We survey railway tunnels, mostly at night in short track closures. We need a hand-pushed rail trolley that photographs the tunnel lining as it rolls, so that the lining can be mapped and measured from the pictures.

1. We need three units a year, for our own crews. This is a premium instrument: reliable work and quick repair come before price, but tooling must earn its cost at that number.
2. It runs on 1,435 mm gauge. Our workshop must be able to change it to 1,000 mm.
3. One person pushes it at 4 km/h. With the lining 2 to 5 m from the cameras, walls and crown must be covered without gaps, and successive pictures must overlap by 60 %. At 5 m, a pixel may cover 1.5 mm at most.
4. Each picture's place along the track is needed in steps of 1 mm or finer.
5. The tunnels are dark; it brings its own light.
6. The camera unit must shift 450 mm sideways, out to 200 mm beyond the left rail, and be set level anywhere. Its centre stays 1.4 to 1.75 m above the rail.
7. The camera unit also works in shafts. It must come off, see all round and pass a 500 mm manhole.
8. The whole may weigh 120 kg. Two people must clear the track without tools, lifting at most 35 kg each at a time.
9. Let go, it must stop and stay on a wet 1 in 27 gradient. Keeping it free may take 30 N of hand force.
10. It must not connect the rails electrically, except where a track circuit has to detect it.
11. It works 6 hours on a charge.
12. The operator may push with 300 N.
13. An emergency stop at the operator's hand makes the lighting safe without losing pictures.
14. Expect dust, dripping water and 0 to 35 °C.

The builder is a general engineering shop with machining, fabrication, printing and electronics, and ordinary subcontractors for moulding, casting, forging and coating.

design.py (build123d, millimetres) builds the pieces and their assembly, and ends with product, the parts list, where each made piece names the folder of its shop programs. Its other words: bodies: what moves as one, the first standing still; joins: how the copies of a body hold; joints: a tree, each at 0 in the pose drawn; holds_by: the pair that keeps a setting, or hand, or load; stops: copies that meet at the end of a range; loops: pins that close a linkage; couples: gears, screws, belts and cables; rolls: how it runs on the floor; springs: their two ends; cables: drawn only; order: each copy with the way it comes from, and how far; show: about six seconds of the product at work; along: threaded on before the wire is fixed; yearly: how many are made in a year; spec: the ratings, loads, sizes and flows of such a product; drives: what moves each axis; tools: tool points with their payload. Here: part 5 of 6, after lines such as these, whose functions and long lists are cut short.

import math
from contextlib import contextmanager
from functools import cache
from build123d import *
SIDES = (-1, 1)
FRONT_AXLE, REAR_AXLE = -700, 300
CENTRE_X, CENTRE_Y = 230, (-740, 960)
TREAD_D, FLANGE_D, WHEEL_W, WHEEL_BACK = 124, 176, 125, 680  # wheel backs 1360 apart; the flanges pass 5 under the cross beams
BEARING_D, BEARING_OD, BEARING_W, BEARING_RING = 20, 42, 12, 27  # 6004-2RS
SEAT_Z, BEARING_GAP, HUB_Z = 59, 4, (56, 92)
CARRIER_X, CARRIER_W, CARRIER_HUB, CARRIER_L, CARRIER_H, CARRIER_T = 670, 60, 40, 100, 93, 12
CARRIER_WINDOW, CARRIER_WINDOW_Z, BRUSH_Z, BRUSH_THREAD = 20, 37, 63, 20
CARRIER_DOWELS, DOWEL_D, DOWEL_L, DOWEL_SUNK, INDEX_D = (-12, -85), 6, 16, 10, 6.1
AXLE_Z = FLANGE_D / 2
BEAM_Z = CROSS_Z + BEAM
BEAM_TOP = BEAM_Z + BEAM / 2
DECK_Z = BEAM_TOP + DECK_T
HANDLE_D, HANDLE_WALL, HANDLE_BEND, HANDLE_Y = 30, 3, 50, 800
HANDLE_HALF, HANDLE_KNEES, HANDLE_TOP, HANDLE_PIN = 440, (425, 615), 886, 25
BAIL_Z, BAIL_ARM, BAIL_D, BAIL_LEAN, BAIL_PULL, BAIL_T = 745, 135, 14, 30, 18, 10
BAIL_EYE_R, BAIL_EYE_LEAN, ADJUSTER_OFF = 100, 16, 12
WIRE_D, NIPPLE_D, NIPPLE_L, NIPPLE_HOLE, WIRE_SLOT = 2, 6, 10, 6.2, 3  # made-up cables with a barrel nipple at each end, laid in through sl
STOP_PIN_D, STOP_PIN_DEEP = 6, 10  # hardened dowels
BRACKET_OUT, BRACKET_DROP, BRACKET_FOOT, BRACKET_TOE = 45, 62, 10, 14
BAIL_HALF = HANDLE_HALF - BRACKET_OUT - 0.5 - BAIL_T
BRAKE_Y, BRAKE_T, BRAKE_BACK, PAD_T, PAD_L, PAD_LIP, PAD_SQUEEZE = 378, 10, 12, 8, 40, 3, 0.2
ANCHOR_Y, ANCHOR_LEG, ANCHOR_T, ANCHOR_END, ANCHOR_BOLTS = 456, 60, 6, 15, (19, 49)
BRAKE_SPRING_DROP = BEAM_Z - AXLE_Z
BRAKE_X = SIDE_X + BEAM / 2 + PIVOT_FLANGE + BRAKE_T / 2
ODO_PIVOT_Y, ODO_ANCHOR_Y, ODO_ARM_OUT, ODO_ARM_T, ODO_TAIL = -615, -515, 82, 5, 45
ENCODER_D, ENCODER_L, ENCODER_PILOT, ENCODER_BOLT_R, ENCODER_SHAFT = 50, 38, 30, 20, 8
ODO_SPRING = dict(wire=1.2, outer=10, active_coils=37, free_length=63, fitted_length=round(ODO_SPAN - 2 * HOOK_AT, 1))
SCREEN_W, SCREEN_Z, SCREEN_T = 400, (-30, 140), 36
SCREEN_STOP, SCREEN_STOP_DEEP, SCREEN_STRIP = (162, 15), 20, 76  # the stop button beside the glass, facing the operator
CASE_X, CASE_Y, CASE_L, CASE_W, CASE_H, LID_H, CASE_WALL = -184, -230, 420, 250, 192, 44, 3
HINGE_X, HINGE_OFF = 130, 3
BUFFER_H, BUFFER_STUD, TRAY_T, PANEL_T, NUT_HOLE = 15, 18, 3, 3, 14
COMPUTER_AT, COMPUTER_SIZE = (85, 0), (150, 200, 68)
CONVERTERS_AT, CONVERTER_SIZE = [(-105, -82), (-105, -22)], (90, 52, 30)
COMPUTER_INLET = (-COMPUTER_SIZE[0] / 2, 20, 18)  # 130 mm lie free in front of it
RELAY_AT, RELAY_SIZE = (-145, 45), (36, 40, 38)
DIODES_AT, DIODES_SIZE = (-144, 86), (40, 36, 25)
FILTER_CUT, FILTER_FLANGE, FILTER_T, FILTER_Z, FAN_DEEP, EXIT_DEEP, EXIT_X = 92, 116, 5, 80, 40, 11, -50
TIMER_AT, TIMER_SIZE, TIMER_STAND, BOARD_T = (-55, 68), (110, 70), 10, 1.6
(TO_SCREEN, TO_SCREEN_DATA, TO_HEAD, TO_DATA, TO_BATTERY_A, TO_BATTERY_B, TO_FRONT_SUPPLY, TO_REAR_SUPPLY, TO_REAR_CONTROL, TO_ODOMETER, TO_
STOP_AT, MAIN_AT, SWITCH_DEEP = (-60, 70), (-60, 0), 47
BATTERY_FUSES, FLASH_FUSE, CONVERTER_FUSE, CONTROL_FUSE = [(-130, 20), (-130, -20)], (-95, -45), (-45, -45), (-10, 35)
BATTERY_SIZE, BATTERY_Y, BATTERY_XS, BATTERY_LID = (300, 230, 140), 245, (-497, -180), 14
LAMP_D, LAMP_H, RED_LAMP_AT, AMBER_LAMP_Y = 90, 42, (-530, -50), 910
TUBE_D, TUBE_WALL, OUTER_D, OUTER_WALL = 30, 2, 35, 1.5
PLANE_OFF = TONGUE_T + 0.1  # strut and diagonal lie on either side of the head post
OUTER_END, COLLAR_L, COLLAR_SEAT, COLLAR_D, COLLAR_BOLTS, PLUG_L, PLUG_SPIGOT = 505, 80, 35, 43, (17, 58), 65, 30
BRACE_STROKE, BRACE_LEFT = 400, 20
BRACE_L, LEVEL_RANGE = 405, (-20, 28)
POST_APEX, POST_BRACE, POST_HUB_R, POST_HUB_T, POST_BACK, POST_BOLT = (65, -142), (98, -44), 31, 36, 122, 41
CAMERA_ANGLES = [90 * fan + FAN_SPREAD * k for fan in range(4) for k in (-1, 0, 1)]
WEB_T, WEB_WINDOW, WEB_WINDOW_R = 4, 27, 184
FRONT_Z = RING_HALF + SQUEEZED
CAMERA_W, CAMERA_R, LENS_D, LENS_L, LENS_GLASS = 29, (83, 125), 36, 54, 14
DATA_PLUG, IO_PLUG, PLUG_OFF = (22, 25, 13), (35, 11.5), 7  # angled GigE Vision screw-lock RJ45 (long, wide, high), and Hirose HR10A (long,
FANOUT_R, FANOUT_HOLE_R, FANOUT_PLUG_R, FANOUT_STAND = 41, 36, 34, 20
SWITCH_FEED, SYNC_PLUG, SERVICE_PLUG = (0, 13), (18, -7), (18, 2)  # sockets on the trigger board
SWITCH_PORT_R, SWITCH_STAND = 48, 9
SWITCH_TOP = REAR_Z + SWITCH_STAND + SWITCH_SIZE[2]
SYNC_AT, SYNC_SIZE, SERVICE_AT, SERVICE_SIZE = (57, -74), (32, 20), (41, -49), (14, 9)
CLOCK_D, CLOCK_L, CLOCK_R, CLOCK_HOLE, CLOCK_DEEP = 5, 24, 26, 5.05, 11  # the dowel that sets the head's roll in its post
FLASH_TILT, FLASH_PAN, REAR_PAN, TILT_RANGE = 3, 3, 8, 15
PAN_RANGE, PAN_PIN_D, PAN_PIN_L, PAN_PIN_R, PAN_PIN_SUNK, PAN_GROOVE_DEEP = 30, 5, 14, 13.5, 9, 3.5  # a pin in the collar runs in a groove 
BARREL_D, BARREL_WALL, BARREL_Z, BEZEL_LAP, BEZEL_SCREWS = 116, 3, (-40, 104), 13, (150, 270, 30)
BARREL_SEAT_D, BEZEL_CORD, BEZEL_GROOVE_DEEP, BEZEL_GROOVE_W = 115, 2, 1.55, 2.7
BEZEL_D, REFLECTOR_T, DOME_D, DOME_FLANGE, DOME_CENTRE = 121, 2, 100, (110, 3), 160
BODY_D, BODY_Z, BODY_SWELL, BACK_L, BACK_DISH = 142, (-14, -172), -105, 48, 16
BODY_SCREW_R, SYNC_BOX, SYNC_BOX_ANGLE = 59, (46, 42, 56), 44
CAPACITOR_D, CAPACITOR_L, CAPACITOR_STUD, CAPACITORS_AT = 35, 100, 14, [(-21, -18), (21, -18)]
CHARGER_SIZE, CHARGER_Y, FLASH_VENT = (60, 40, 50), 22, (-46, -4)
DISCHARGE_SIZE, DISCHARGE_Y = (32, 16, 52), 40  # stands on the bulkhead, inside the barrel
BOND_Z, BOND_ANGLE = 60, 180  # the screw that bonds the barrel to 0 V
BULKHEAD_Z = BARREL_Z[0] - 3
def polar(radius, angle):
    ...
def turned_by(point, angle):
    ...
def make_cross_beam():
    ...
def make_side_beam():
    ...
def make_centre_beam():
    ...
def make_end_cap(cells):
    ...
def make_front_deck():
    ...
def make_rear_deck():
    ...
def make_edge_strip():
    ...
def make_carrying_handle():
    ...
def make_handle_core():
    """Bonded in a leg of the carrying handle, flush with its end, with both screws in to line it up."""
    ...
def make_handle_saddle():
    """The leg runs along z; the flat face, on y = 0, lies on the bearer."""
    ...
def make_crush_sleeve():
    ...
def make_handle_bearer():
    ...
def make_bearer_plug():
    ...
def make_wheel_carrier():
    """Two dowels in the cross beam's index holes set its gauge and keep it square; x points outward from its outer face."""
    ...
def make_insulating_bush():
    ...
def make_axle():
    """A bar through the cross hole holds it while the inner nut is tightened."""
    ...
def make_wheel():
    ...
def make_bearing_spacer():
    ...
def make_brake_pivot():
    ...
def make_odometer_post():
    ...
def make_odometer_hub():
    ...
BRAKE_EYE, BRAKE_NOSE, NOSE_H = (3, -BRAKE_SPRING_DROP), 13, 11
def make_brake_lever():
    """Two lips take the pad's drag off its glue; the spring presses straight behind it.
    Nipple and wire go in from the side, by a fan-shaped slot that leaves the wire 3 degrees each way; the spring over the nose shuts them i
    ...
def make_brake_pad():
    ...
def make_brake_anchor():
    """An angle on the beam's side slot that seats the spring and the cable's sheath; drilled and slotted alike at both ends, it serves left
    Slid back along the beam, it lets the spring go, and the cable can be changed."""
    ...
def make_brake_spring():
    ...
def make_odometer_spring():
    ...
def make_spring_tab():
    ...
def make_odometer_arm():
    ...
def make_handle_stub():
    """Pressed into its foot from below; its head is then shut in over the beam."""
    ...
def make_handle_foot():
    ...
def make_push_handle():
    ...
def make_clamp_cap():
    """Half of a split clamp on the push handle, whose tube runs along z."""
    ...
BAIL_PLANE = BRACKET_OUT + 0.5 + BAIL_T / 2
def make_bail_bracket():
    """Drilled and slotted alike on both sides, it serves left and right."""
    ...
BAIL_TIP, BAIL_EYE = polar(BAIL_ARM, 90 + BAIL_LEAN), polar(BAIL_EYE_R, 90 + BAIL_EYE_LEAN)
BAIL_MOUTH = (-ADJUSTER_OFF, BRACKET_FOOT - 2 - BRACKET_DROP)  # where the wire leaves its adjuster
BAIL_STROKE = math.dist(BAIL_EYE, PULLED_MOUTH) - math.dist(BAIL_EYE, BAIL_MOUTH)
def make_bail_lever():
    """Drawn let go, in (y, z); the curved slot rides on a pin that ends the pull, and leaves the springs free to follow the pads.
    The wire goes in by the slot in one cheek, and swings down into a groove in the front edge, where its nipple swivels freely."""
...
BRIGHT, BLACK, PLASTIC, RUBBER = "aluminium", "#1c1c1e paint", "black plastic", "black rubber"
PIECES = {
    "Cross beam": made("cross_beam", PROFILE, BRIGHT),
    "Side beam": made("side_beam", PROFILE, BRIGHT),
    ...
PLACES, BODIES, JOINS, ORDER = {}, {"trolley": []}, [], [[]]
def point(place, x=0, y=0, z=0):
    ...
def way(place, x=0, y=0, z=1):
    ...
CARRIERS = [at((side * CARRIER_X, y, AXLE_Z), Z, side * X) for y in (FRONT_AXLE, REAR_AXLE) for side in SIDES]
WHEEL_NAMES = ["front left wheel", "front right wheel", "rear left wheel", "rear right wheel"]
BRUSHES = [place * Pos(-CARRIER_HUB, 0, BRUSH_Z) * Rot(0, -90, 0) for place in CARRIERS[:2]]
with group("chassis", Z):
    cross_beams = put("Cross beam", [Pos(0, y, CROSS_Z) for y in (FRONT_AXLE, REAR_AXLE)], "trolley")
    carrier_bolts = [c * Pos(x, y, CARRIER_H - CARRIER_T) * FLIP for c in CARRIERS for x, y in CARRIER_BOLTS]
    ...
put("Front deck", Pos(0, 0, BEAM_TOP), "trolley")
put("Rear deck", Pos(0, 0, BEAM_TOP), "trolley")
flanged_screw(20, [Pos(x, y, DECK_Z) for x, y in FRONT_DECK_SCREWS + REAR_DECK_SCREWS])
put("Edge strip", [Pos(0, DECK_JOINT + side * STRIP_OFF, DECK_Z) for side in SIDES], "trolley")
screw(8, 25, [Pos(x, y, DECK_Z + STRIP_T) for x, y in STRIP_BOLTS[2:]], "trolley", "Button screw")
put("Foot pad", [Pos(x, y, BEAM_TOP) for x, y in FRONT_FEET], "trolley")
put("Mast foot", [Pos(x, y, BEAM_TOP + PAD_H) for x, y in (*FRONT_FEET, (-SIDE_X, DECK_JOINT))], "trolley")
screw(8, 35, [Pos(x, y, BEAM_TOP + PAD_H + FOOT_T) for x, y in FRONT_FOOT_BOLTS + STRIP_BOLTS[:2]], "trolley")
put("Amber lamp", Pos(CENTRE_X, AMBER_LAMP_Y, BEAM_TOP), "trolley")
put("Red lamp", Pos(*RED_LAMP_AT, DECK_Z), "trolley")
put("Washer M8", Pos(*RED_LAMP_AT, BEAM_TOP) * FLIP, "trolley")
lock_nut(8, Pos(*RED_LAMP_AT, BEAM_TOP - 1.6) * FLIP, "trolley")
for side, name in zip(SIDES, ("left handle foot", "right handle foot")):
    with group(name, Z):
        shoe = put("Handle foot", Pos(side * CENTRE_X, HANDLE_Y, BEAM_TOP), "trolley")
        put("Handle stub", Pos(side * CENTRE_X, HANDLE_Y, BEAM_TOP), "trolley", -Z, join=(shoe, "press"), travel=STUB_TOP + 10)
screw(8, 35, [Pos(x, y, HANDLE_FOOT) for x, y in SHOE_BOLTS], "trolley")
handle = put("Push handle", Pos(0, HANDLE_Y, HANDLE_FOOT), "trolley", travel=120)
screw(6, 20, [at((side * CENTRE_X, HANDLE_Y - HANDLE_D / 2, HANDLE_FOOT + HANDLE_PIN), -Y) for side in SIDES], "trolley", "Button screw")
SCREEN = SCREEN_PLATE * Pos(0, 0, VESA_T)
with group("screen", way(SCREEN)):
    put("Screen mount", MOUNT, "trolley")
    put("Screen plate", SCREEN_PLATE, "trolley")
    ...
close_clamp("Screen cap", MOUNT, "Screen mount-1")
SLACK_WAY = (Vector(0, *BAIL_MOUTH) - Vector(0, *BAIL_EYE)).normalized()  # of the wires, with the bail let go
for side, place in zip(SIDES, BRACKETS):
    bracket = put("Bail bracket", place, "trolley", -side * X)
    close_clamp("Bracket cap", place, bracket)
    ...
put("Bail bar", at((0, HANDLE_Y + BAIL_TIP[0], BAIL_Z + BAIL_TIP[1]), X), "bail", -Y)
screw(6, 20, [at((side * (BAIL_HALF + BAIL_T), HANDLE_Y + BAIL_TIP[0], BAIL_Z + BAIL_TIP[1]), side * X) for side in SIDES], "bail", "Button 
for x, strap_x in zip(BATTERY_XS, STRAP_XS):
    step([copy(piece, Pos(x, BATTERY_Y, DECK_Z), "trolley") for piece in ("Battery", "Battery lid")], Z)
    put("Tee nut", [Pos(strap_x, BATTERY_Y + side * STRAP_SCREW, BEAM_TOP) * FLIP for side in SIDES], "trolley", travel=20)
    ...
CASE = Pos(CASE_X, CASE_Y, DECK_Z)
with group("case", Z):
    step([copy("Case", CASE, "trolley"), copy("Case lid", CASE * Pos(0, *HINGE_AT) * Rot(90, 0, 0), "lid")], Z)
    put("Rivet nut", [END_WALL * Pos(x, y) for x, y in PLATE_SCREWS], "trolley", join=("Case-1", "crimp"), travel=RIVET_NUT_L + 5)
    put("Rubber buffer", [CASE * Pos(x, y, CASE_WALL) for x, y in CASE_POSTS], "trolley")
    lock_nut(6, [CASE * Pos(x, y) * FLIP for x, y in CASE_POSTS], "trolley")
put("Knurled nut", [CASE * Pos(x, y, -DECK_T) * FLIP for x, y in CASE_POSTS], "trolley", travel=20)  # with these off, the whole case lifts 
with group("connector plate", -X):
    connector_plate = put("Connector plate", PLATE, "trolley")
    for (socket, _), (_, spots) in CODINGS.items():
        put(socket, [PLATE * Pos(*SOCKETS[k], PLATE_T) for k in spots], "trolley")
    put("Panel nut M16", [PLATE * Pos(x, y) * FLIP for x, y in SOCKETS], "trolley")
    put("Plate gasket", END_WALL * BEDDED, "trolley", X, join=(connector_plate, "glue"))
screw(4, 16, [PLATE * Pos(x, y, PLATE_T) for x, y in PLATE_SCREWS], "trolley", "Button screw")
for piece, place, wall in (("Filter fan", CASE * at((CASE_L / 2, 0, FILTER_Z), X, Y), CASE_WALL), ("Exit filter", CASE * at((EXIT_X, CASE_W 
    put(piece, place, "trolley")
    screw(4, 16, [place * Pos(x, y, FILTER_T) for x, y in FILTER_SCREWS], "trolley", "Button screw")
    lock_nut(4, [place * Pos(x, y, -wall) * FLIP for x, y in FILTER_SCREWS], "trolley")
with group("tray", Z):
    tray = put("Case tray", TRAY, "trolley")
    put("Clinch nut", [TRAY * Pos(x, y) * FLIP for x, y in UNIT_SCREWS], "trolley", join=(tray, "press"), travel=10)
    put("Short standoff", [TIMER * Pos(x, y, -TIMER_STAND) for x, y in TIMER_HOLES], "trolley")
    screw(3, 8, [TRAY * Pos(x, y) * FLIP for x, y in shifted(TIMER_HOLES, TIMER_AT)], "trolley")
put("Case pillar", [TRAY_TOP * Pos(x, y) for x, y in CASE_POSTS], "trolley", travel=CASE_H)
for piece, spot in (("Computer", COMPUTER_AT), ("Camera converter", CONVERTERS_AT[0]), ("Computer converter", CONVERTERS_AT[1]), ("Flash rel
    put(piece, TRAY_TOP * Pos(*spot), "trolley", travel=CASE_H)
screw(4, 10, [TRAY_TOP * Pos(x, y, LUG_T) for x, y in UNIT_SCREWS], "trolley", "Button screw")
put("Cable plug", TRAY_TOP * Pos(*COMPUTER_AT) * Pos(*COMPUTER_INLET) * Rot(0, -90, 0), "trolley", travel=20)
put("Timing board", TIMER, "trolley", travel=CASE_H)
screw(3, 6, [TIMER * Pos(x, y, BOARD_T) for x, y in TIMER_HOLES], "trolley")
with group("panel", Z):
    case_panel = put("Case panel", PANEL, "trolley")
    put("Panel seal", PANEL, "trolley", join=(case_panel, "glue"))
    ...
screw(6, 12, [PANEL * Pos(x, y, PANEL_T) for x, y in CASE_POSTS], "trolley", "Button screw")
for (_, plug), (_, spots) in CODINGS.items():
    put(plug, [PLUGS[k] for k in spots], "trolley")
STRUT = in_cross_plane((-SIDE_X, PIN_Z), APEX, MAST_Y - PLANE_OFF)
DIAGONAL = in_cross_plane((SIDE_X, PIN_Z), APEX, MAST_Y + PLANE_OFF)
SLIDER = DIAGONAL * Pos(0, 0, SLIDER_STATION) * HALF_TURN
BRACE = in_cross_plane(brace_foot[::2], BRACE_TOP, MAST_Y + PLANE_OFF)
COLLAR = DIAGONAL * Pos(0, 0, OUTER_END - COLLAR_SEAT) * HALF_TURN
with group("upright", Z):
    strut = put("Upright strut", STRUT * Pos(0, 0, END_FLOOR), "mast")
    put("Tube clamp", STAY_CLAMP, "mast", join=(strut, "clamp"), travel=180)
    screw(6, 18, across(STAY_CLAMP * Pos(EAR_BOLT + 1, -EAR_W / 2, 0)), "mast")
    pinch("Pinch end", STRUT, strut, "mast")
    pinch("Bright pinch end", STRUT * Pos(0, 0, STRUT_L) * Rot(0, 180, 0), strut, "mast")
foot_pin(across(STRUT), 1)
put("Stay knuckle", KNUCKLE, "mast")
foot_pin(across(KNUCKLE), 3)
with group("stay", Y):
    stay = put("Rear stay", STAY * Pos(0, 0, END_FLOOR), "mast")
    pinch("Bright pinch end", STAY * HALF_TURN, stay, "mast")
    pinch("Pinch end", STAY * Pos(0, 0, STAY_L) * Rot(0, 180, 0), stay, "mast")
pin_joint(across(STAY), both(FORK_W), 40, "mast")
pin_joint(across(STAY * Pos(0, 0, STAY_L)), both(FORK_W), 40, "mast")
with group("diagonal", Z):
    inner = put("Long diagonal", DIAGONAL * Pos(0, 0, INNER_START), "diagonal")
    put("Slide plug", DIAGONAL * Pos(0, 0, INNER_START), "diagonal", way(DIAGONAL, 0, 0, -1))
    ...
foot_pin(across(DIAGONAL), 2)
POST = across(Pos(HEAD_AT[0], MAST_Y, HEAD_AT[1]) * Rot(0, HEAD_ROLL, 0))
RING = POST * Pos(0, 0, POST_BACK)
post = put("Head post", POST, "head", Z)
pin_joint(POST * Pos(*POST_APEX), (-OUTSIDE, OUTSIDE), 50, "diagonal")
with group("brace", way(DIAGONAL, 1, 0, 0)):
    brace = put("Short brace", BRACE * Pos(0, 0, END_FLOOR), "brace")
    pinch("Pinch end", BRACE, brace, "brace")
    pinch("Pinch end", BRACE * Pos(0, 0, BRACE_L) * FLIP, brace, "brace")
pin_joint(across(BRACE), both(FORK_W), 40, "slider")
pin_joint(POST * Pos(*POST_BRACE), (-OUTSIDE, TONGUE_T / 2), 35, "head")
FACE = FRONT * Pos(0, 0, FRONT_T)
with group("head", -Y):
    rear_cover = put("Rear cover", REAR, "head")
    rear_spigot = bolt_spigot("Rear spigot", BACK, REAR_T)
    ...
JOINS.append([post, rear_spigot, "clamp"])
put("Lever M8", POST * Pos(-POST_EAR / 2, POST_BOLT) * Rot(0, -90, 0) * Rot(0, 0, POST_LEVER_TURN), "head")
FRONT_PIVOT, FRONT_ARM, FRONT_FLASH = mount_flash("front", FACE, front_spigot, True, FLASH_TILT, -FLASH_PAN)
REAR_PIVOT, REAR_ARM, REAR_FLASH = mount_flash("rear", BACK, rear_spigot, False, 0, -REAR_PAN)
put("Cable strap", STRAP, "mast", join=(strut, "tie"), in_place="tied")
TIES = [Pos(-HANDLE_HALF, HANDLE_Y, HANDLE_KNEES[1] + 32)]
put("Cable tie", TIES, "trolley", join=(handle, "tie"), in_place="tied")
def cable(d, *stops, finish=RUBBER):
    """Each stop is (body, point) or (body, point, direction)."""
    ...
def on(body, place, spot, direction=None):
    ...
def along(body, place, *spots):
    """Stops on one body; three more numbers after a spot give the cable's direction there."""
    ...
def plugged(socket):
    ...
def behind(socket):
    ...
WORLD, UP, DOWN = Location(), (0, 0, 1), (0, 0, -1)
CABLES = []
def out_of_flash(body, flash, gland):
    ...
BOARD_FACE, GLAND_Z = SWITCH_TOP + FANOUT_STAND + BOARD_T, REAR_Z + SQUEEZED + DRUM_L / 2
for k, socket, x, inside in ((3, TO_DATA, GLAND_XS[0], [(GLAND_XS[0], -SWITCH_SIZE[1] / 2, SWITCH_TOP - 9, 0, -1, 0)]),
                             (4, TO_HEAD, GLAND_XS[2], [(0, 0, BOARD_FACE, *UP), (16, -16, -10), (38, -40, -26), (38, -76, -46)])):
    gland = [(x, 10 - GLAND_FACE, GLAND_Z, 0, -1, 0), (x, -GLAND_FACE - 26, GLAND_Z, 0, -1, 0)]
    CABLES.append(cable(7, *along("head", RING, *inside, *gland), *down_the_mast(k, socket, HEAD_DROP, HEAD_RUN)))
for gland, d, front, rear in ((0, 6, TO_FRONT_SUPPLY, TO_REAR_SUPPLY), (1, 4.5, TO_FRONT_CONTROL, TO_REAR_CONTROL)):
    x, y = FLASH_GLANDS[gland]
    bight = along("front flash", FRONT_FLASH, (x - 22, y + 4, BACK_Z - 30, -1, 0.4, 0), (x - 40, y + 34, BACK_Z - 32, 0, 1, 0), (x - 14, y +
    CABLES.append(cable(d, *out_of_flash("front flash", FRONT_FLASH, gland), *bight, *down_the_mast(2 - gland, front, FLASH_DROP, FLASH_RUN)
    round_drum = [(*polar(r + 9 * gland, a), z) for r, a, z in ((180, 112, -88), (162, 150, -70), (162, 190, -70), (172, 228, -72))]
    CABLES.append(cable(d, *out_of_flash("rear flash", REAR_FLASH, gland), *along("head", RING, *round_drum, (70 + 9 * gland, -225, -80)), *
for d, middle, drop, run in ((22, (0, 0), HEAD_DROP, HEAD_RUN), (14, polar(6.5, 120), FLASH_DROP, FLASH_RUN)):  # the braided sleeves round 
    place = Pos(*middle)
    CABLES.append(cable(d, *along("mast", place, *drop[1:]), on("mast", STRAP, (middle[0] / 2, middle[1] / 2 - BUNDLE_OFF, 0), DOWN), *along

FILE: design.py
# In the head; the leads of the cover's two sockets lie in a loop, so that it lifts 120 mm before they are unplugged
for angle in CAMERA_ANGLES:
    seat = RING * Rot(0, 0, angle)
    CABLES.append(cable(3.5, *along("head", seat, (CAMERA_R[0] - DATA_PLUG[0] + 8, 0, -PLUG_OFF - DATA_PLUG[2] / 2, *DOWN), (SWITCH_PORT_R, 0, SWITCH_TOP + 6, *DOWN)), finish="#2d49b8 plastic"))
    CABLES.append(cable(2.2, *along("head", seat, (CAMERA_R[0] - IO_PLUG[0], 0, PLUG_OFF, -1, 0, 0), (FANOUT_PLUG_R, 0, -8, *DOWN), (FANOUT_PLUG_R, 0, BOARD_FACE, *DOWN))))
CABLES += [
    cable(3, *along("head", RING, (*SWITCH_FEED, BOARD_FACE, *UP), (14, 22, -16), (34, 34, -24), (42, 42, SWITCH_TOP, *DOWN))),
    cable(2.2, *along("head", RING, (*SYNC_PLUG, BOARD_FACE, *UP), (16, 12, -4), (-6, 24, 4), (-26, 4, 10), (-14, -24, 15), (14, -46, 22), (SYNC_AT[0] - SYNC_SIZE[0] / 2, SYNC_AT[1] + 3, FRONT_Z - 3, 1, 0, 0))),
    cable(2.2, *along("head", RING, (*SERVICE_PLUG, BOARD_FACE, *UP), (18, 18, -9), (-8, 28, -2), (-29, 2, 4), (-12, -26, 8), (22, -36, 12), (*SERVICE_AT, FRONT_Z - 7, *UP))),
]

# Sync leads, and the wiring of each flash. The front lead lies in a service loop behind its box: it is 280 mm long, and full tilt and pan take 200
SYNC_LEADS = {
    "front flash": along("head", FACE, (SYNC_AT[0] - 8, SYNC_AT[1], 0, *UP), (26, -74, 28, -1, 0, 0), (-30, -74, 28, -1, 0, 0), (-56, -70, 54, *UP), (-30, -66, 80, 1, 0, 0), (10, -70, 82, 1, -0.2, 0.1)),
    "rear flash": along("head", FACE, (SYNC_AT[0] + 8, SYNC_AT[1], 0, *UP), (95, -100, 24)) + along(
        "head", RING, (*polar(WEB_WINDOW_R, -45), 10, *DOWN), (*polar(WEB_WINDOW_R, -45), -10, *DOWN), (176, -162, -62), (232, -152, -72), (192, -98, -72), (165, -10, -75), (135, 80, -110)),
}
for body, flash in (("front flash", FRONT_FLASH), ("rear flash", REAR_FLASH)):
    jack_in, jack_out = (turned_by((BODY_D / 2 + 26, side * 10), SYNC_BOX_ANGLE) for side in (1, -1))
    CABLES.append(cable(3.5, *SYNC_LEADS[body], on(body, flash, (*jack_in, SYNC_BOX_Z), UP)))
    CABLES.append(cable(3.5, *out_of_flash(body, flash, 2), *along(body, flash, (30, -12, BACK_Z - 32), (72, 36, BACK_Z - 6), (*jack_out, SYNC_BOX_Z, *UP))))
    charger_top, terminals, holder_tail = BACK_FLOOR + CHARGER_SIZE[2], BULKHEAD_Z - CAPACITOR_L, BARREL_Z[1] + REFLECTOR_T - 26
    through_bulkhead = lambda x: [(x, CHARGER_Y, charger_top, *UP), (x, CHARGER_Y, BULKHEAD_Z + 8, *UP)]
    for side, (x, y) in zip(SIDES, CAPACITORS_AT):
        CABLES.append(cable(3, *along(body, flash, (side * 10, CHARGER_Y - CHARGER_SIZE[1] / 2, terminals - 16, 0, -1, 0), (x, y, terminals, *UP)), finish="red plastic"))
        CABLES.append(cable(4, *along(body, flash, *through_bulkhead(side * 6), (side * 6, -3, holder_tail, *UP)), finish="red plastic"))
    CABLES.append(cable(3, *along(body, flash, *through_bulkhead(0), (0, 6, holder_tail, *UP))))
    # The discharge relay's leads, in one sleeve
    CABLES.append(cable(4, *along(body, flash, (10, CHARGER_Y + 4, charger_top, *UP), (10, CHARGER_Y + 4, 12, *UP), (1, CHARGER_Y + 11, 24, -18, 14, 0), (-8, DISCHARGE_Y, BARREL_Z[0] + DISCHARGE_SIZE[2], *DOWN)), finish="red plastic"))
    # Ring lugs on a screw of the reflector and under the nut in the barrel bond both to 0 V; the charger's base bonds the back
    CABLES.append(cable(2.2, *along(body, flash, *through_bulkhead(14), (*HOLDER_SCREWS[1], BARREL_Z[1] - 3, *UP)), finish="green plastic"))
    CABLES.append(cable(2.2, *along(body, flash, *through_bulkhead(-14), (*polar(BARREL_BORE - 3, BOND_ANGLE), BOND_Z - 4, *UP)), finish="green plastic"))

# On the deck
OUTLETS = [(x + 10, BATTERY_Y - BATTERY_SIZE[1] / 2 - 10, DECK_Z + 96, 0, -1, 0) for x in BATTERY_XS]
CABLES += [
    cable(8, *along("trolley", WORLD, OUTLETS[0], (-530, 20, 385), (-540, -100, 355)), plugged(TO_BATTERY_A)),
    cable(8, *along("trolley", WORLD, OUTLETS[1], (-240, 10, 345), (-430, -30, 335), (-555, -80, 335), (-540, -170, 335)), plugged(TO_BATTERY_B)),
    cable(5, on("odometer arm", ENCODER, (0, -ENCODER_D / 2, 10 - ENCODER_L), (0, -1, 0)), *along("trolley", WORLD, (-730, -648, 255), (-726, -612, 280), (-722, -540, 286), (-712, -380, 284), (-620, -190, 294, 1, 0.3, 0.1)), plugged(TO_ODOMETER)),
    cable(4.5, *along("trolley", WORLD, (CENTRE_X - LAMP_D / 2, AMBER_LAMP_Y, BEAM_TOP + 5, -1, 0, 0), (145, 820, 268), (150, 600, 276), (60, 380, 274), (40, 120, 281), (-60, -30, 280), (-400, -85, 275), (-475, -130, 285), (-530, -205, 310)), plugged(TO_AMBER)),
    cable(4.5, *along("trolley", WORLD, (RED_LAMP_AT[0], RED_LAMP_AT[1] - LAMP_D / 2, DECK_Z + 5, 0, -1, 0), (-555, -190, 276), (-540, -265, 315)), plugged(TO_RED)),
]
for k, socket, last in ((0, TO_SCREEN, (-490, -85, 376)), (1, TO_SCREEN_DATA, (-505, -120, 386))):
    off = 7 * k
    CABLES.append(cable(6, on("trolley", SCREEN, (20 * k - 10, SCREEN_Z[0], 25), (0, -1, 0)), *along("trolley", Pos(0, 0, -off), (-90, 845, 812), (-210, 835, 790), (-345, 838, 745), (-425 + off, 836, 700)),
                        on("trolley", TIES[0], (6 * k - 3, HANDLE_D / 2 + 4.5, 0), DOWN),
                        *along("trolley", Pos(0, 0, off), (-400, 820 + off, 530), (-355, 760, 370 + off), (-340, 560, 282), (-338.5, 370, 276, 0, -1, 0), (-338.5, 120, 283, 0, -1, 0), (-385, -20, 310)),
                        on("trolley", WORLD, last), plugged(socket)))

# The shorting lead plugs into the brushes of the front wheels; it is unplugged where the rails must stay insulated
CABLES.append(cable(6, on("trolley", BRUSHES[0], (0, 0, 20), UP), *along("trolley", Pos(0, FRONT_AXLE, AXLE_Z), (-520, 0, BRUSH_Z, 1, 0, 0), (-400, 0, CARRIER_H - 4, 1, 0, 0), (400, 0, CARRIER_H - 4, 1, 0, 0), (520, 0, BRUSH_Z, 1, 0, 0)),
                    on("trolley", BRUSHES[1], (0, 0, 20), DOWN), finish="green plastic"))

# Bowden cables from the bail to the brakes: a 1 x 19 wire, and its compressionless, PTFE-lined sheath between the adjusters. Of the 3.8 mm that the bail pulls, 1.6 go into stretch and 2.2 lift the pad
for side, brake in zip(SIDES, ("left brake", "right brake")):
    top, stop = (side * (HANDLE_HALF - BAIL_PLANE), HANDLE_Y - ADJUSTER_OFF), (side * BRAKE_X, BEAM_Z - BRAKE_SPRING_DROP)
    sheath = along("trolley", WORLD, (*top, BAIL_Z - BRACKET_DROP - 20, *DOWN), (side * 342, 782, 530), (side * 288, 782, 410), (side * 296, 776, 280), (side * 450, 690, 185), (side * 670, 590, 105),
                   (stop[0], ANCHOR_Y + 20, stop[1], 0, -1, 0))
    CABLES.append(cable(5, *sheath, finish="grey plastic"))
    to_bail = ("bail", (top[0], HANDLE_Y + BAIL_EYE[0], BAIL_Z + BAIL_EYE[1]), SLACK_WAY), ("trolley", (*top, BAIL_Z + BAIL_MOUTH[1]), SLACK_WAY), ("trolley", (*top, BAIL_Z - BRACKET_DROP), DOWN)
    CABLES.append(cable(WIRE_D, *to_bail, *sheath, (brake, (stop[0], BRAKE_Y + BRAKE_EYE[0], stop[1]), (0, -1, 0)), finish="stainless steel"))

# In the case: twin leads under the panel. Those of the panel are 250 mm longer than drawn, so that it can be stood in the lid
FLOOR, UNDER = CASE_WALL + BUFFER_H + TRAY_T, PANEL_TOP - SWITCH_DEEP
FUSE_TIP, FUSE_SIDE = UNDER + SWITCH_DEEP - 40, UNDER + 17
ON_CONVERTER, ON_RELAY, ON_DIODES, ON_TIMER = FLOOR + CONVERTER_SIZE[2], FLOOR + RELAY_SIZE[2], FLOOR + DIODES_SIZE[2], FLOOR + TIMER_STAND + BOARD_T
COMPUTER_FACE = COMPUTER_AT[0] - COMPUTER_SIZE[0] / 2
TIMER_PORTS = {"supply": (-38, -24), "head": (-22, -24), "encoder": (18, -24), "usb": (35, -24), "front": (-36, 24), "rear": (-22, 24), "amber": (24, 24), "red": (36, 24)}


def timer(port):
    return (TIMER_AT[0] + TIMER_PORTS[port][0], TIMER_AT[1] + TIMER_PORTS[port][1], ON_TIMER, *UP)


for d, *spots in (
    *[(5, (x - 7, y, FUSE_SIDE, -1, 0, 0), behind(socket)) for (x, y), socket in zip(BATTERY_FUSES, (TO_BATTERY_A, TO_BATTERY_B))],
    *[(5, (x, y, FUSE_TIP, *DOWN), (x - 10 * side, 52, 80 - 4 * side), (DIODES_AT[0] - 10 * side, DIODES_AT[1] - 8, ON_DIODES, *DOWN)) for (x, y), side in zip(BATTERY_FUSES, SIDES)],
    (5, (DIODES_AT[0], DIODES_AT[1] + 10, ON_DIODES, *UP), (-112, 72, 96), (-98, 25, 108), (MAIN_AT[0] - 10, 2, FUSE_SIDE, 1, 0, 0)),
    *[(5, (MAIN_AT[0] + (x - MAIN_AT[0]) / 8, -9, FUSE_SIDE, 0, -1, 0), (x, y + 7, FUSE_SIDE, 0, -1, 0)) for x, y in (FLASH_FUSE, CONVERTER_FUSE)],
    (3, (MAIN_AT[0] + 10, 2, FUSE_SIDE, 1, 0, 0), (CONTROL_FUSE[0], CONTROL_FUSE[1] - 7, FUSE_SIDE, 0, 1, 0)),
    *[(4, (CONVERTER_FUSE[0], CONVERTER_FUSE[1] + side * 3, FUSE_TIP, *DOWN), (x + 35, y - side * 12, ON_CONVERTER, *DOWN)) for (x, y), side in zip(CONVERTERS_AT, SIDES)],
    (5, (FLASH_FUSE[0], FLASH_FUSE[1], FUSE_TIP, *DOWN), (-108, 0, 78), (RELAY_AT[0] + 10, RELAY_AT[1] - 12, ON_RELAY, *DOWN)),
    (3, (CONTROL_FUSE[0], CONTROL_FUSE[1] + 3, FUSE_TIP, *DOWN), (-50, 45, 86), (-120, 44, 104), behind(TO_SCREEN)),
    (2.5, (CONTROL_FUSE[0] + 7, CONTROL_FUSE[1], FUSE_SIDE, 1, 0, 0), (80, 35, 116), (CASE_L / 2 - FAN_DEEP, 38, 118, 1, 0, 0)),
    (3, (STOP_AT[0] - 10, STOP_AT[1], FUSE_SIDE, -1, 0, 0), (-130, 58, 118), behind(TO_SCREEN)),
    (3, (STOP_AT[0] - 5, STOP_AT[1] - 5, UNDER, *DOWN), (-95, 50, 62), (RELAY_AT[0] + RELAY_SIZE[0] / 2, RELAY_AT[1], 52, -1, 0, 0)),
    *[(4, (RELAY_AT[0] + x, RELAY_AT[1] - 14, ON_RELAY, *UP), (-150, y, 84), behind(socket)) for x, y, socket in ((-8, 10, TO_FRONT_SUPPLY), (0, -12, TO_REAR_SUPPLY))],
    (4, (CONVERTERS_AT[1][0] - 10, CONVERTERS_AT[1][1] + CONVERTER_SIZE[1] / 2, FLOOR + COMPUTER_INLET[2], 0, 1, 0), (-90, COMPUTER_INLET[1], FLOOR + COMPUTER_INLET[2], 1, 0, 0), (COMPUTER_FACE - 42, COMPUTER_INLET[1], FLOOR + COMPUTER_INLET[2], 1, 0, 0)),
    (4, timer("supply"), (-92, -10, 70), (CONVERTERS_AT[0][0], CONVERTERS_AT[0][1] + 10, ON_CONVERTER, *DOWN)),
    (4, timer("head"), (-105, 8, 86), (-155, -8, 98), behind(TO_HEAD)),
    (3, timer("encoder"), (-100, 66, 70), (-160, 60, 68), behind(TO_ODOMETER)),
    (3, timer("usb"), (COMPUTER_FACE, 48, 62, 1, 0, 0)),
    (3, timer("front"), (-108, 40, 72), (-155, -30, 62), behind(TO_FRONT_CONTROL)),
    (3, timer("rear"), (-104, 36, 78), (-150, -50, 78), behind(TO_REAR_CONTROL)),
    (3, timer("amber"), (-95, 56, 66), (-125, 16, 58), behind(TO_AMBER)),
    (3, timer("red"), (-80, 60, 72), (-120, 6, 64), (-165, -12, 58), behind(TO_RED)),
    (5, (COMPUTER_FACE, -75, 78, -1, 0, 0), (-100, -75, 100), behind(TO_DATA)),
    (5, (COMPUTER_FACE, 92, 80, -1, 0, 0), (-80, 96, 104), (-155, 36, 124), behind(TO_SCREEN_DATA)),
):
    CABLES.append(cable(d, *along("trolley", CASE, *spots), finish="red plastic" if d == 4 else RUBBER))


if __name__ == "__main__":
    assembly = Compound(children=[
        *[place * make_cross_beam() for place in PLACES["Cross beam"]],  # Cross beam
        *[place * make_slot_nut() for place in PLACES["Slot nut"]],  # Slot nut
        *[place * make_end_cap(2) for place in PLACES["Cross beam cap"]],  # Cross beam cap
        *[place * make_side_beam() for place in PLACES["Side beam"]],  # Side beam
        *[place * make_centre_beam() for place in PLACES["Centre beam"]],  # Centre beam
        *[place * make_flanged_screw(8, 50) for place in PLACES["Flanged screw M8x50"]],  # Flanged screw M8x50
        *[place * make_end_cap(1) for place in PLACES["Beam cap"]],  # Beam cap
        *[place * make_wheel_carrier() for place in PLACES["Wheel carrier"]],  # Wheel carrier
        *[place * make_pin(DOWEL_D, DOWEL_L) for place in PLACES["Carrier dowel"]],  # Carrier dowel
        *[place * make_shorting_brush() for place in PLACES["Shorting brush"]],  # Shorting brush
        *[place * make_cap_screw(8, 22) for place in PLACES["Screw M8x22"]],  # Screw M8x22
        *[place * make_insulating_bush() for place in PLACES["Insulating bush"]],  # Insulating bush
        *[place * make_axle() for place in PLACES["Axle"]],  # Axle
        *[place * make_washer(16) for place in PLACES["Washer M16"]],  # Washer M16
        *[place * make_lock_nut(16) for place in PLACES["Lock nut M16"]],  # Lock nut M16
        *[place * make_wheel() for place in PLACES["Wheel"]],  # Wheel
        *[place * make_bearing_inner() for place in PLACES["Bearing inner ring"]],  # Bearing inner ring
        *[place * make_bearing_outer() for place in PLACES["Bearing outer ring"]],  # Bearing outer ring
        *[place * make_bearing_spacer() for place in PLACES["Bearing spacer"]],  # Bearing spacer
        *[place * make_circlip() for place in PLACES["Circlip"]],  # Circlip
        *[place * make_brake_pivot() for place in PLACES["Brake pivot"]],  # Brake pivot
        *[place * make_brake_lever() for place in PLACES["Brake lever"]],  # Brake lever
        *[place * make_brake_pad() for place in PLACES["Brake pad"]],  # Brake pad
        *[place * make_washer(8) for place in PLACES["Washer M8"]],  # Washer M8
        *[place * make_cap_screw(8, 65) for place in PLACES["Screw M8x65"]],  # Screw M8x65
        *[place * make_cap_screw(8, 16) for place in PLACES["Screw M8x16"]],  # Screw M8x16
        *[place * make_brake_spring() for place in PLACES["Brake spring"]],  # Brake spring
        *[place * make_brake_anchor() for place in PLACES["Brake anchor"]],  # Brake anchor
        *[place * make_cable_adjuster() for place in PLACES["Cable adjuster"]],  # Cable adjuster
        *[place * make_barrel_nipple() for place in PLACES["Barrel nipple"]],  # Barrel nipple
        *[place * make_odometer_post() for place in PLACES["Odometer post"]],  # Odometer post
        *[place * make_odometer_arm() for place in PLACES["Odometer arm"]],  # Odometer arm
        *[place * make_odometer_hub() for place in PLACES["Odometer hub"]],  # Odometer hub
        *[place * make_spring_tab() for place in PLACES["Spring tab"]],  # Spring tab
        *[place * make_lock_nut(8) for place in PLACES["Lock nut M8"]],  # Lock nut M8
        *[place * make_encoder() for place in PLACES["Encoder"]],  # Encoder
        *[place * make_encoder_shaft() for place in PLACES["Encoder shaft"]],  # Encoder shaft
        *[place * make_cap_screw(3, 10) for place in PLACES["Screw M3x10"]],  # Screw M3x10
        *[place * make_measuring_wheel() for place in PLACES["Measuring wheel"]],  # Measuring wheel
        *[place * make_measuring_tyre() for place in PLACES["Measuring tyre"]],  # Measuring tyre
        *[place * make_set_screw() for place in PLACES["Set screw"]],  # Set screw
        *[place * make_cap_screw(8, 100) for place in PLACES["Screw M8x100"]],  # Screw M8x100
        *[place * make_odometer_spring() for place in PLACES["Odometer spring"]],  # Odometer spring
        *[place * make_carrying_handle() for place in PLACES["Carrying handle"]],  # Carrying handle
        *[place * make_handle_bearer() for place in PLACES["Handle bearer"]],  # Handle bearer
        *[place * make_bearer_plug() for place in PLACES["Bearer plug"]],  # Bearer plug
        *[place * make_flanged_screw(8, 40) for place in PLACES["Flanged screw M8x40"]],  # Flanged screw M8x40
        *[place * make_handle_saddle() for place in PLACES["Handle saddle"]],  # Handle saddle
        *[place * make_handle_core() for place in PLACES["Handle core"]],  # Handle core
        *[place * make_crush_sleeve() for place in PLACES["Crush sleeve"]],  # Crush sleeve
        *[place * make_washer(6) for place in PLACES["Large washer M6"]],  # Large washer M6
        *[place * make_cap_screw(6, 55) for place in PLACES["Screw M6x55"]],  # Screw M6x55
        *[place * make_front_deck() for place in PLACES["Front deck"]],  # Front deck
        *[place * make_rear_deck() for place in PLACES["Rear deck"]],  # Rear deck
        *[place * make_flanged_screw(8, 20) for place in PLACES["Flanged screw M8x20"]],  # Flanged screw M8x20
        *[place * make_edge_strip() for place in PLACES["Edge strip"]],  # Edge strip
        *[place * make_button_screw(8, 25) for place in PLACES["Button screw M8x25"]],  # Button screw M8x25
        *[place * make_foot_pad() for place in PLACES["Foot pad"]],  # Foot pad
        *[place * make_mast_foot() for place in PLACES["Mast foot"]],  # Mast foot
        *[place * make_cap_screw(8, 35) for place in PLACES["Screw M8x35"]],  # Screw M8x35
        *[place * make_warning_lamp(11) for place in PLACES["Amber lamp"]],  # Amber lamp
        *[place * make_warning_lamp(22) for place in PLACES["Red lamp"]],  # Red lamp
        *[place * make_handle_stub() for place in PLACES["Handle stub"]],  # Handle stub
        *[place * make_handle_foot() for place in PLACES["Handle foot"]],  # Handle foot
        *[place * make_push_handle() for place in PLACES["Push handle"]],  # Push handle
        *[place * make_button_screw(6, 20) for place in PLACES["Button screw M6x20"]],  # Button screw M6x20
        *[place * make_screen_mount() for place in PLACES["Screen mount"]],  # Screen mount
        *[place * make_screen_plate() for place in PLACES["Screen plate"]],  # Screen plate
        *[place * make_sunk_screw(5, 12) for place in PLACES["Sunk screw M5x12"]],  # Sunk screw M5x12
        *[place * make_monitor() for place in PLACES["Monitor"]],  # Monitor
        *[place * make_button_screw(4, 10) for place in PLACES["Button screw M4x10"]],  # Button screw M4x10
        *[place * make_sun_hood() for place in PLACES["Sun hood"]],  # Sun hood
        *[place * make_button_screw(4, 8) for place in PLACES["Button screw M4x8"]],  # Button screw M4x8
        *[place * make_clamp_cap() for place in PLACES["Screen cap"]],  # Screen cap
        *[place * make_cap_screw(5, 30) for place in PLACES["Screw M5x30"]],  # Screw M5x30
        *[place * make_bail_bracket() for place in PLACES["Bail bracket"]],  # Bail bracket
        *[place * make_clamp_cap() for place in PLACES["Bracket cap"]],  # Bracket cap
        *[place * make_pin(STOP_PIN_D, 20) for place in PLACES["Bail stop pin"]],  # Bail stop pin
        *[place * make_bail_lever() for place in PLACES["Bail lever"]],  # Bail lever
        *[place * make_shoulder_screw() for place in PLACES["Shoulder screw"]],  # Shoulder screw
        *[place * make_bail_bar() for place in PLACES["Bail bar"]],  # Bail bar
        *[place * make_battery() for place in PLACES["Battery"]],  # Battery
        *[place * make_battery_lid() for place in PLACES["Battery lid"]],  # Battery lid
        *[place * make_tee_nut() for place in PLACES["Tee nut"]],  # Tee nut
        *[place * make_battery_strap() for place in PLACES["Battery strap"]],  # Battery strap
        *[place * make_strap_pad() for place in PLACES["Strap pad"]],  # Strap pad
        *[place * make_thumb_screw() for place in PLACES["Thumb screw"]],  # Thumb screw
        *[place * make_case() for place in PLACES["Case"]],  # Case
        *[place * make_case_lid() for place in PLACES["Case lid"]],  # Case lid
        *[place * make_buffer() for place in PLACES["Rubber buffer"]],  # Rubber buffer
        *[place * make_lock_nut(6) for place in PLACES["Lock nut M6"]],  # Lock nut M6
        *[place * make_knurled_nut() for place in PLACES["Knurled nut"]],  # Knurled nut
        *[place * make_case_tray() for place in PLACES["Case tray"]],  # Case tray
        *[place * make_computer() for place in PLACES["Computer"]],  # Computer
        *[place * make_finned_unit(CONVERTER_SIZE, tuple(lugs_of(CONVERTER_SIZE)), 8) for place in PLACES["Camera converter"]],  # Camera converter
        *[place * make_finned_unit(CONVERTER_SIZE, tuple(lugs_of(CONVERTER_SIZE)), 8) for place in PLACES["Computer converter"]],  # Computer converter
        *[place * make_finned_unit(RELAY_SIZE, tuple(lugs_of(RELAY_SIZE)), 0) for place in PLACES["Flash relay"]],  # Flash relay
        *[place * make_finned_unit(DIODES_SIZE, tuple(lugs_of(DIODES_SIZE)), 0) for place in PLACES["Diode module"]],  # Diode module
        *[place * make_standoff(TIMER_STAND) for place in PLACES["Short standoff"]],  # Short standoff
        *[place * make_cap_screw(3, 8) for place in PLACES["Screw M3x8"]],  # Screw M3x8
        *[place * make_timing_board() for place in PLACES["Timing board"]],  # Timing board
        *[place * make_cap_screw(3, 6) for place in PLACES["Screw M3x6"]],  # Screw M3x6
        *[place * make_connector_plate() for place in PLACES["Connector plate"]],  # Connector plate
        *[place * make_plate_gasket() for place in PLACES["Plate gasket"]],  # Plate gasket
        *[place * make_rivet_nut() for place in PLACES["Rivet nut"]],  # Rivet nut
        *[place * make_clinch_nut() for place in PLACES["Clinch nut"]],  # Clinch nut
        *[place * make_case_pillar() for place in PLACES["Case pillar"]],  # Case pillar
        *[place * make_panel_socket() for place in PLACES["Panel socket"]],  # Panel socket
        *[place * make_panel_socket() for place in PLACES["Control socket"]],  # Control socket
        *[place * make_panel_socket() for place in PLACES["Screen socket"]],  # Screen socket
        *[place * make_panel_socket() for place in PLACES["Data socket"]],  # Data socket
        *[place * make_panel_socket() for place in PLACES["Head socket"]],  # Head socket
        *[place * make_panel_socket() for place in PLACES["Flash socket"]],  # Flash socket
        *[place * make_panel_socket() for place in PLACES["Battery socket"]],  # Battery socket
        *[place * make_panel_nut(16) for place in PLACES["Panel nut M16"]],  # Panel nut M16
        *[place * make_button_screw(4, 12) for place in PLACES["Button screw M4x12"]],  # Button screw M4x12
        *[place * make_lock_nut(4) for place in PLACES["Lock nut M4"]],  # Lock nut M4
        *[place * make_pillar() for place in PLACES["Pillar"]],  # Pillar
        *[place * make_case_panel() for place in PLACES["Case panel"]],  # Case panel
        *[place * make_panel_seal() for place in PLACES["Panel seal"]],  # Panel seal
        *[place * make_filter(FAN_DEEP) for place in PLACES["Filter fan"]],  # Filter fan
        *[place * make_filter(EXIT_DEEP) for place in PLACES["Exit filter"]],  # Exit filter
        *[place * make_button_screw(4, 16) for place in PLACES["Button screw M4x16"]],  # Button screw M4x16
        *[place * make_stop_button(SWITCH_DEEP) for place in PLACES["Stop button"]],  # Stop button
        *[place * make_stop_button(SCREEN_STOP_DEEP) for place in PLACES["Handle stop button"]],  # Handle stop button
        *[place * make_fuse_holder() for place in PLACES["Control fuse"]],  # Control fuse
        *[place * make_panel_nut(22) for place in PLACES["Panel nut M22"]],  # Panel nut M22
        *[place * make_main_switch() for place in PLACES["Main switch"]],  # Main switch
        *[place * make_fuse_holder() for place in PLACES["Battery fuse"]],  # Battery fuse
        *[place * make_fuse_holder() for place in PLACES["Branch fuse"]],  # Branch fuse
        *[place * make_button_screw(6, 12) for place in PLACES["Button screw M6x12"]],  # Button screw M6x12
        *[place * make_cable_plug() for place in PLACES["Cable plug"]],  # Cable plug
        *[place * make_cable_plug() for place in PLACES["Control plug"]],  # Control plug
        *[place * make_cable_plug() for place in PLACES["Screen plug"]],  # Screen plug
        *[place * make_cable_plug() for place in PLACES["Data plug"]],  # Data plug
        *[place * make_cable_plug() for place in PLACES["Head plug"]],  # Head plug
        *[place * make_cable_plug() for place in PLACES["Flash plug"]],  # Flash plug
        *[place * make_cable_plug() for place in PLACES["Battery plug"]],  # Battery plug
        *[place * make_upright_strut() for place in PLACES["Upright strut"]],  # Upright strut
        *[place * make_tube_clamp() for place in PLACES["Tube clamp"]],  # Tube clamp
        *[place * make_cap_screw(6, 18) for place in PLACES["Screw M6x18"]],  # Screw M6x18
        *[place * make_pinch_end() for place in PLACES["Pinch end"]],  # Pinch end
        *[place * make_pinch_end() for place in PLACES["Bright pinch end"]],  # Bright pinch end
        *[place * make_cap_screw(8, 40) for place in PLACES["Screw M8x40"]],  # Screw M8x40
        *[place * make_stay_knuckle() for place in PLACES["Stay knuckle"]],  # Stay knuckle
        *[place * make_lock_pin() for place in PLACES["Ball lock pin"]],  # Ball lock pin
        *[place * make_rear_stay() for place in PLACES["Rear stay"]],  # Rear stay

        *[place * make_long_diagonal() for place in PLACES["Long diagonal"]],  # Long diagonal
        *[place * make_slide_plug() for place in PLACES["Slide plug"]],  # Slide plug
        *[place * make_pin(PLUG_PIN, TUBE_D) for place in PLACES["Plug pin"]],  # Plug pin
        *[place * make_slide_collar() for place in PLACES["Slide collar"]],  # Slide collar
        *[place * make_clamping_lever(6, 20) for place in PLACES["Lever M6"]],  # Lever M6
        *[place * make_pin(PLUG_PIN, 40) for place in PLACES["Level stop pin"]],  # Level stop pin
        *[place * make_apex_end() for place in PLACES["Apex end"]],  # Apex end
        *[place * make_outer_tube() for place in PLACES["Outer tube"]],  # Outer tube
        *[place * make_foot_end() for place in PLACES["Foot end"]],  # Foot end
        *[place * make_head_post() for place in PLACES["Head post"]],  # Head post
        *[place * make_cap_screw(8, 50) for place in PLACES["Screw M8x50"]],  # Screw M8x50
        *[place * make_short_brace() for place in PLACES["Short brace"]],  # Short brace
        *[place * make_rear_cover() for place in PLACES["Rear cover"]],  # Rear cover
        *[place * make_spigot() for place in PLACES["Spigot"]],  # Spigot
        *[place * make_rear_spigot() for place in PLACES["Rear spigot"]],  # Rear spigot
        *[place * make_pin(CLOCK_D, CLOCK_L) for place in PLACES["Clocking pin"]],  # Clocking pin
        *[place * make_heat_sink() for place in PLACES["Heat sink"]],  # Heat sink
        *[place * make_heat_pad() for place in PLACES["Heat pad"]],  # Heat pad
        *[place * make_cap_screw(6, 20) for place in PLACES["Screw M6x20"]],  # Screw M6x20
        *[place * make_ethernet_switch() for place in PLACES["Ethernet switch"]],  # Ethernet switch
        *[place * make_desiccant() for place in PLACES["Desiccant"]],  # Desiccant
        *[place * make_cover_gasket() for place in PLACES["Cover gasket"]],  # Cover gasket
        *[place * make_switch_drum() for place in PLACES["Switch drum"]],  # Switch drum
        *[place * make_gland(16) for place in PLACES["Gland M16"]],  # Gland M16
        *[place * make_vent() for place in PLACES["Vent"]],  # Vent
        *[place * make_hood_fan() for place in PLACES["Hood fan"]],  # Hood fan
        *[place * make_camera_carrier() for place in PLACES["Camera carrier"]],  # Camera carrier
        *[place * make_camera() for place in PLACES["Camera"]],  # Camera
        *[place * make_carrier_spacer() for place in PLACES["Carrier spacer"]],  # Carrier spacer
        *[place * make_cap_screw(5, 16) for place in PLACES["Screw M5x16"]],  # Screw M5x16
        *[place * make_stud_standoff() for place in PLACES["Long standoff"]],  # Long standoff
        *[place * make_trigger_board() for place in PLACES["Trigger board"]],  # Trigger board
        *[place * make_lens() for place in PLACES["Lens"]],  # Lens
        *[place * make_lens_glass() for place in PLACES["Lens glass"]],  # Lens glass
        *[place * make_o_ring(SEAL_BORE, SEAL_CORD) for place in PLACES["Window seal"]],  # Window seal
        *[place * make_window() for place in PLACES["Window"]],  # Window
        *[place * make_hood_liner() for place in PLACES["Hood liner"]],  # Hood liner
        *[place * make_tapping_screw(2.2, 9.5) for place in PLACES["Tapping screw 2.2x9.5"]],  # Tapping screw 2.2x9.5
        *[place * make_front_cover() for place in PLACES["Front cover"]],  # Front cover
        *[place * make_head_handle() for place in PLACES["Head handle"]],  # Head handle
        *[place * make_cover_socket(SYNC_SIZE) for place in PLACES["Sync socket"]],  # Sync socket
        *[place * make_cover_socket(SERVICE_SIZE) for place in PLACES["Service socket"]],  # Service socket
        *[place * make_clamping_lever(8, 25) for place in PLACES["Lever M8"]],  # Lever M8
        *[place * make_spigot_clamp() for place in PLACES["Spigot clamp"]],  # Spigot clamp
        *[place * make_socket_arm() for place in PLACES["Socket arm"]],  # Socket arm
        *[place * make_pin(STOP_PIN_D, 20) for place in PLACES["Tilt stop pin"]],  # Tilt stop pin
        *[place * make_star_knob(25, 12) for place in PLACES["Tilt knob"]],  # Tilt knob
        *[place * make_flash_barrel() for place in PLACES["Flash barrel"]],  # Flash barrel
        *[place * make_flash_body() for place in PLACES["Flash body"]],  # Flash body
        *[place * make_reflector() for place in PLACES["Reflector"]],  # Reflector
        *[place * make_lamp_holder() for place in PLACES["Lamp holder"]],  # Lamp holder
        *[place * make_xenon_tube() for place in PLACES["Xenon tube"]],  # Xenon tube
        *[place * make_dome_gasket() for place in PLACES["Dome gasket"]],  # Dome gasket
        *[place * make_dome() for place in PLACES["Dome"]],  # Dome
        *[place * make_flash_bezel() for place in PLACES["Flash bezel"]],  # Flash bezel
        *[place * make_o_ring(BARREL_SEAT_D, BEZEL_CORD) for place in PLACES["Bezel seal"]],  # Bezel seal
        *[place * make_button_screw(3, 6) for place in PLACES["Button screw M3x6"]],  # Button screw M3x6
        *[place * make_capacitor() for place in PLACES["Flash capacitor"]],  # Flash capacitor
        *[place * make_flash_charger() for place in PLACES["Flash charger"]],  # Flash charger
        *[place * make_finned_unit(DISCHARGE_SIZE, tuple(lugs_of(DISCHARGE_SIZE)), 0) for place in PLACES["Discharge relay"]],  # Discharge relay
        *[place * make_flash_back() for place in PLACES["Flash back"]],  # Flash back
        *[place * make_back_gasket() for place in PLACES["Back gasket"]],  # Back gasket
        *[place * make_gland(12) for place in PLACES["Gland M12"]],  # Gland M12
        *[place * make_panel_nut(12) for place in PLACES["Panel nut M12"]],  # Panel nut M12
        *[place * make_tapping_screw(3.5, 16) for place in PLACES["Tapping screw 3.5x16"]],  # Tapping screw 3.5x16
        *[place * make_sync_box() for place in PLACES["Sync box"]],  # Sync box
        *[place * make_sync_strap() for place in PLACES["Sync strap"]],  # Sync strap
        *[place * make_collar_saddle() for place in PLACES["Collar saddle"]],  # Collar saddle
        *[place * make_collar_jaw() for place in PLACES["Collar jaw"]],  # Collar jaw
        *[place * make_star_knob(50, 22) for place in PLACES["Collar knob"]],  # Collar knob
        *[place * make_flash_stud() for place in PLACES["Flash stud"]],  # Flash stud
        *[place * make_pin(PAN_PIN_D, PAN_PIN_L) for place in PLACES["Pan stop pin"]],  # Pan stop pin
        *[place * make_wing_screw() for place in PLACES["Wing screw"]],  # Wing screw
        *[place * make_keeper_screw() for place in PLACES["Keeper screw"]],  # Keeper screw
        *[place * make_cable_strap() for place in PLACES["Cable strap"]],  # Cable strap
        *[place * make_cable_tie() for place in PLACES["Cable tie"]],  # Cable tie
    ])

product = {
    "name": "Twelve-camera tunnel scanner on a rail trolley",
    "yearly": 3,
    "pieces": {name: entry for name, entry in PIECES.items() if name in PLACES},
    "bodies": BODIES,
    "joins": JOINS,
    "joints": [
        *[{"name": name, "type": "hinge", "on": "trolley", "moves": name, "at": point(place, WHEEL_BACK + SEAT_Z + BEARING_W - CARRIER_X), "axis": [1, 0, 0]} for name, place in zip(WHEEL_NAMES, CARRIERS)],
        {"name": "bail", "type": "hinge", "on": "trolley", "moves": "bail", "at": [BAIL_HALF + BAIL_T / 2, HANDLE_Y, BAIL_Z], "axis": [-1, 0, 0], "range": [0, BAIL_PULL], "holds_by": "hand"},
        *[{"name": name, "type": "hinge", "on": "trolley", "moves": name, "at": [side * BRAKE_X, BRAKE_Y, BEAM_Z], "axis": [1, 0, 0]} for side, name in zip(SIDES, ("left brake", "right brake"))],
        {"name": "odometer arm", "type": "hinge", "on": "trolley", "moves": "odometer arm", "at": [ODO_PLANE - ODO_ARM_T / 2, ODO_PIVOT_Y, BEAM_Z], "axis": [-1, 0, 0], "range": [0, 10]},  # its working play; a hand can lift it further
        {"name": "measuring wheel", "type": "hinge", "on": "odometer arm", "moves": "measuring wheel", "at": point(ENCODER), "axis": [1, 0, 0]},
        {"name": "case lid", "type": "hinge", "on": "trolley", "moves": "lid", "at": point(CASE, HINGE_X, *HINGE_AT), "axis": [-1, 0, 0], "range": [0, 90], "holds_by": "hand"},
        # The four hinges of the mast follow its two slides through the loops
        {"name": "mast swing", "type": "hinge", "on": "trolley", "moves": "mast", "at": point(STRUT), "axis": [0, 1, 0]},
        {"name": "diagonal foot", "type": "hinge", "on": "trolley", "moves": "outer tube", "at": point(DIAGONAL), "axis": [0, 1, 0]},
        {"name": "mast brace", "type": "slide", "on": "outer tube", "moves": "diagonal", "at": point(COLLAR, z=COLLAR_BOLTS[1]), "axis": way(DIAGONAL), "range": [BRACE_LEFT - BRACE_STROKE, BRACE_LEFT], "holds_by": [collar, inner]},
        {"name": "head level", "type": "slide", "on": "diagonal", "moves": "slider", "at": point(SLIDER), "axis": way(DIAGONAL), "range": list(LEVEL_RANGE), "holds_by": ["Tube clamp-2", inner]},
        {"name": "brace pivot", "type": "hinge", "on": "slider", "moves": "brace", "at": point(BRACE), "axis": [0, 1, 0]},
        {"name": "head roll", "type": "hinge", "on": "diagonal", "moves": "head", "at": point(POST, *POST_APEX), "axis": [0, 1, 0]},
        *[joint for k, (end, pivot, arm, tilt, pan) in enumerate((("front", FRONT_PIVOT, FRONT_ARM, FLASH_TILT, FLASH_PAN), ("rear", REAR_PIVOT, REAR_ARM, 0, REAR_PAN)), 1) for joint in (
            {"name": f"{end} flash tilt", "type": "hinge", "on": "head", "moves": f"{end} flash arm", "at": point(pivot, CHEEK_X), "axis": way(pivot, -1, 0, 0), "range": [-TILT_RANGE - tilt, TILT_RANGE - tilt], "holds_by": [f"Spigot clamp-{k}", f"Socket arm-{k}"]},
            {"name": f"{end} flash pan", "type": "hinge", "on": f"{end} flash arm", "moves": f"{end} flash", "at": point(arm), "axis": way(arm), "range": [pan - PAN_RANGE, pan + PAN_RANGE], "holds_by": [f"Wing screw-{k}", f"Flash stud-{k}"]})],
    ],
    "drives": [],  # pushed by hand; every setting is clamped by hand
    "rolls": {"along": [0, -1, 0], "wheels": [[name, f"Wheel-{k}"] for k, name in enumerate(WHEEL_NAMES, 1)]},
    "loops": [
        {"between": ["mast", "diagonal"], "at": point(POST, *POST_APEX, PLANE_OFF), "axis": [0, 1, 0]},
        {"between": ["brace", "head"], "at": point(POST, *POST_BRACE, -PLANE_OFF), "axis": [0, 1, 0]},
    ],
    "couples": [
        {"follows": "measuring wheel", "drive": "front left wheel", "friction": True, "between": ["Measuring tyre-1", "Wheel-1"]},
        *[{"follows": name, "drive": "bail", "ratio": BAIL_STROKE / math.radians(BAIL_PULL) / BRAKE_SPRING_DROP, "cable": True} for name in ("left brake", "right brake")],  # the mean of a falling ratio
    ],
    "stops": [
        {"joint": "bail", "at": 0, "between": ["Brake pad-1", "Wheel-3"]},
        {"joint": "bail", "at": BAIL_PULL, "between": ["Bail lever-1", "Bail stop pin-1"]},
        {"joint": "mast brace", "at": BRACE_LEFT, "between": ["Slide plug-1", collar]},
        {"joint": "mast brace", "at": BRACE_LEFT - BRACE_STROKE, "between": ["Slide plug-1", "Foot end-1"]},
        *[{"joint": f"{end} flash tilt", "at": side * TILT_RANGE - tilt, "between": [f"Tilt stop pin-{k}", f"Spigot clamp-{k}"]} for k, end, tilt in ((1, "front", FLASH_TILT), (2, "rear", 0)) for side in SIDES],
        *[{"joint": f"{end} flash pan", "at": side * PAN_RANGE + pan, "between": [f"Pan stop pin-{k}", f"Socket arm-{k}"]} for k, end, pan in ((1, "front", FLASH_PAN), (2, "rear", REAR_PAN)) for side in SIDES],
        *[{"joint": "head level", "at": end, "between": ["Tube clamp-2", f"Level stop pin-{k}"]} for k, end in enumerate(LEVEL_RANGE, 1)],
        {"joint": "case lid", "at": 0, "between": ["Case lid-1", "Case-1"]},
        {"joint": "case lid", "at": 90, "between": ["Case lid-1", "Case-1"]},
    ],
    "springs": [
        *[{"copy": f"Brake spring-{k}", "from": [name, [side * BRAKE_X, BRAKE_Y + BRAKE_BACK, BEAM_Z - BRAKE_SPRING_DROP]], "to": ["trolley", [side * BRAKE_X, ANCHOR_Y - ANCHOR_T, BEAM_Z - BRAKE_SPRING_DROP]]}
          for k, side, name in zip((1, 2), SIDES, ("left brake", "right brake"))],
        {"copy": "Odometer spring-1", "from": ["trolley", point(PLACES["Odometer spring"][0])], "to": ["odometer arm", point(PLACES["Odometer spring"][0], z=ODO_SPRING["fitted_length"])]},
    ],
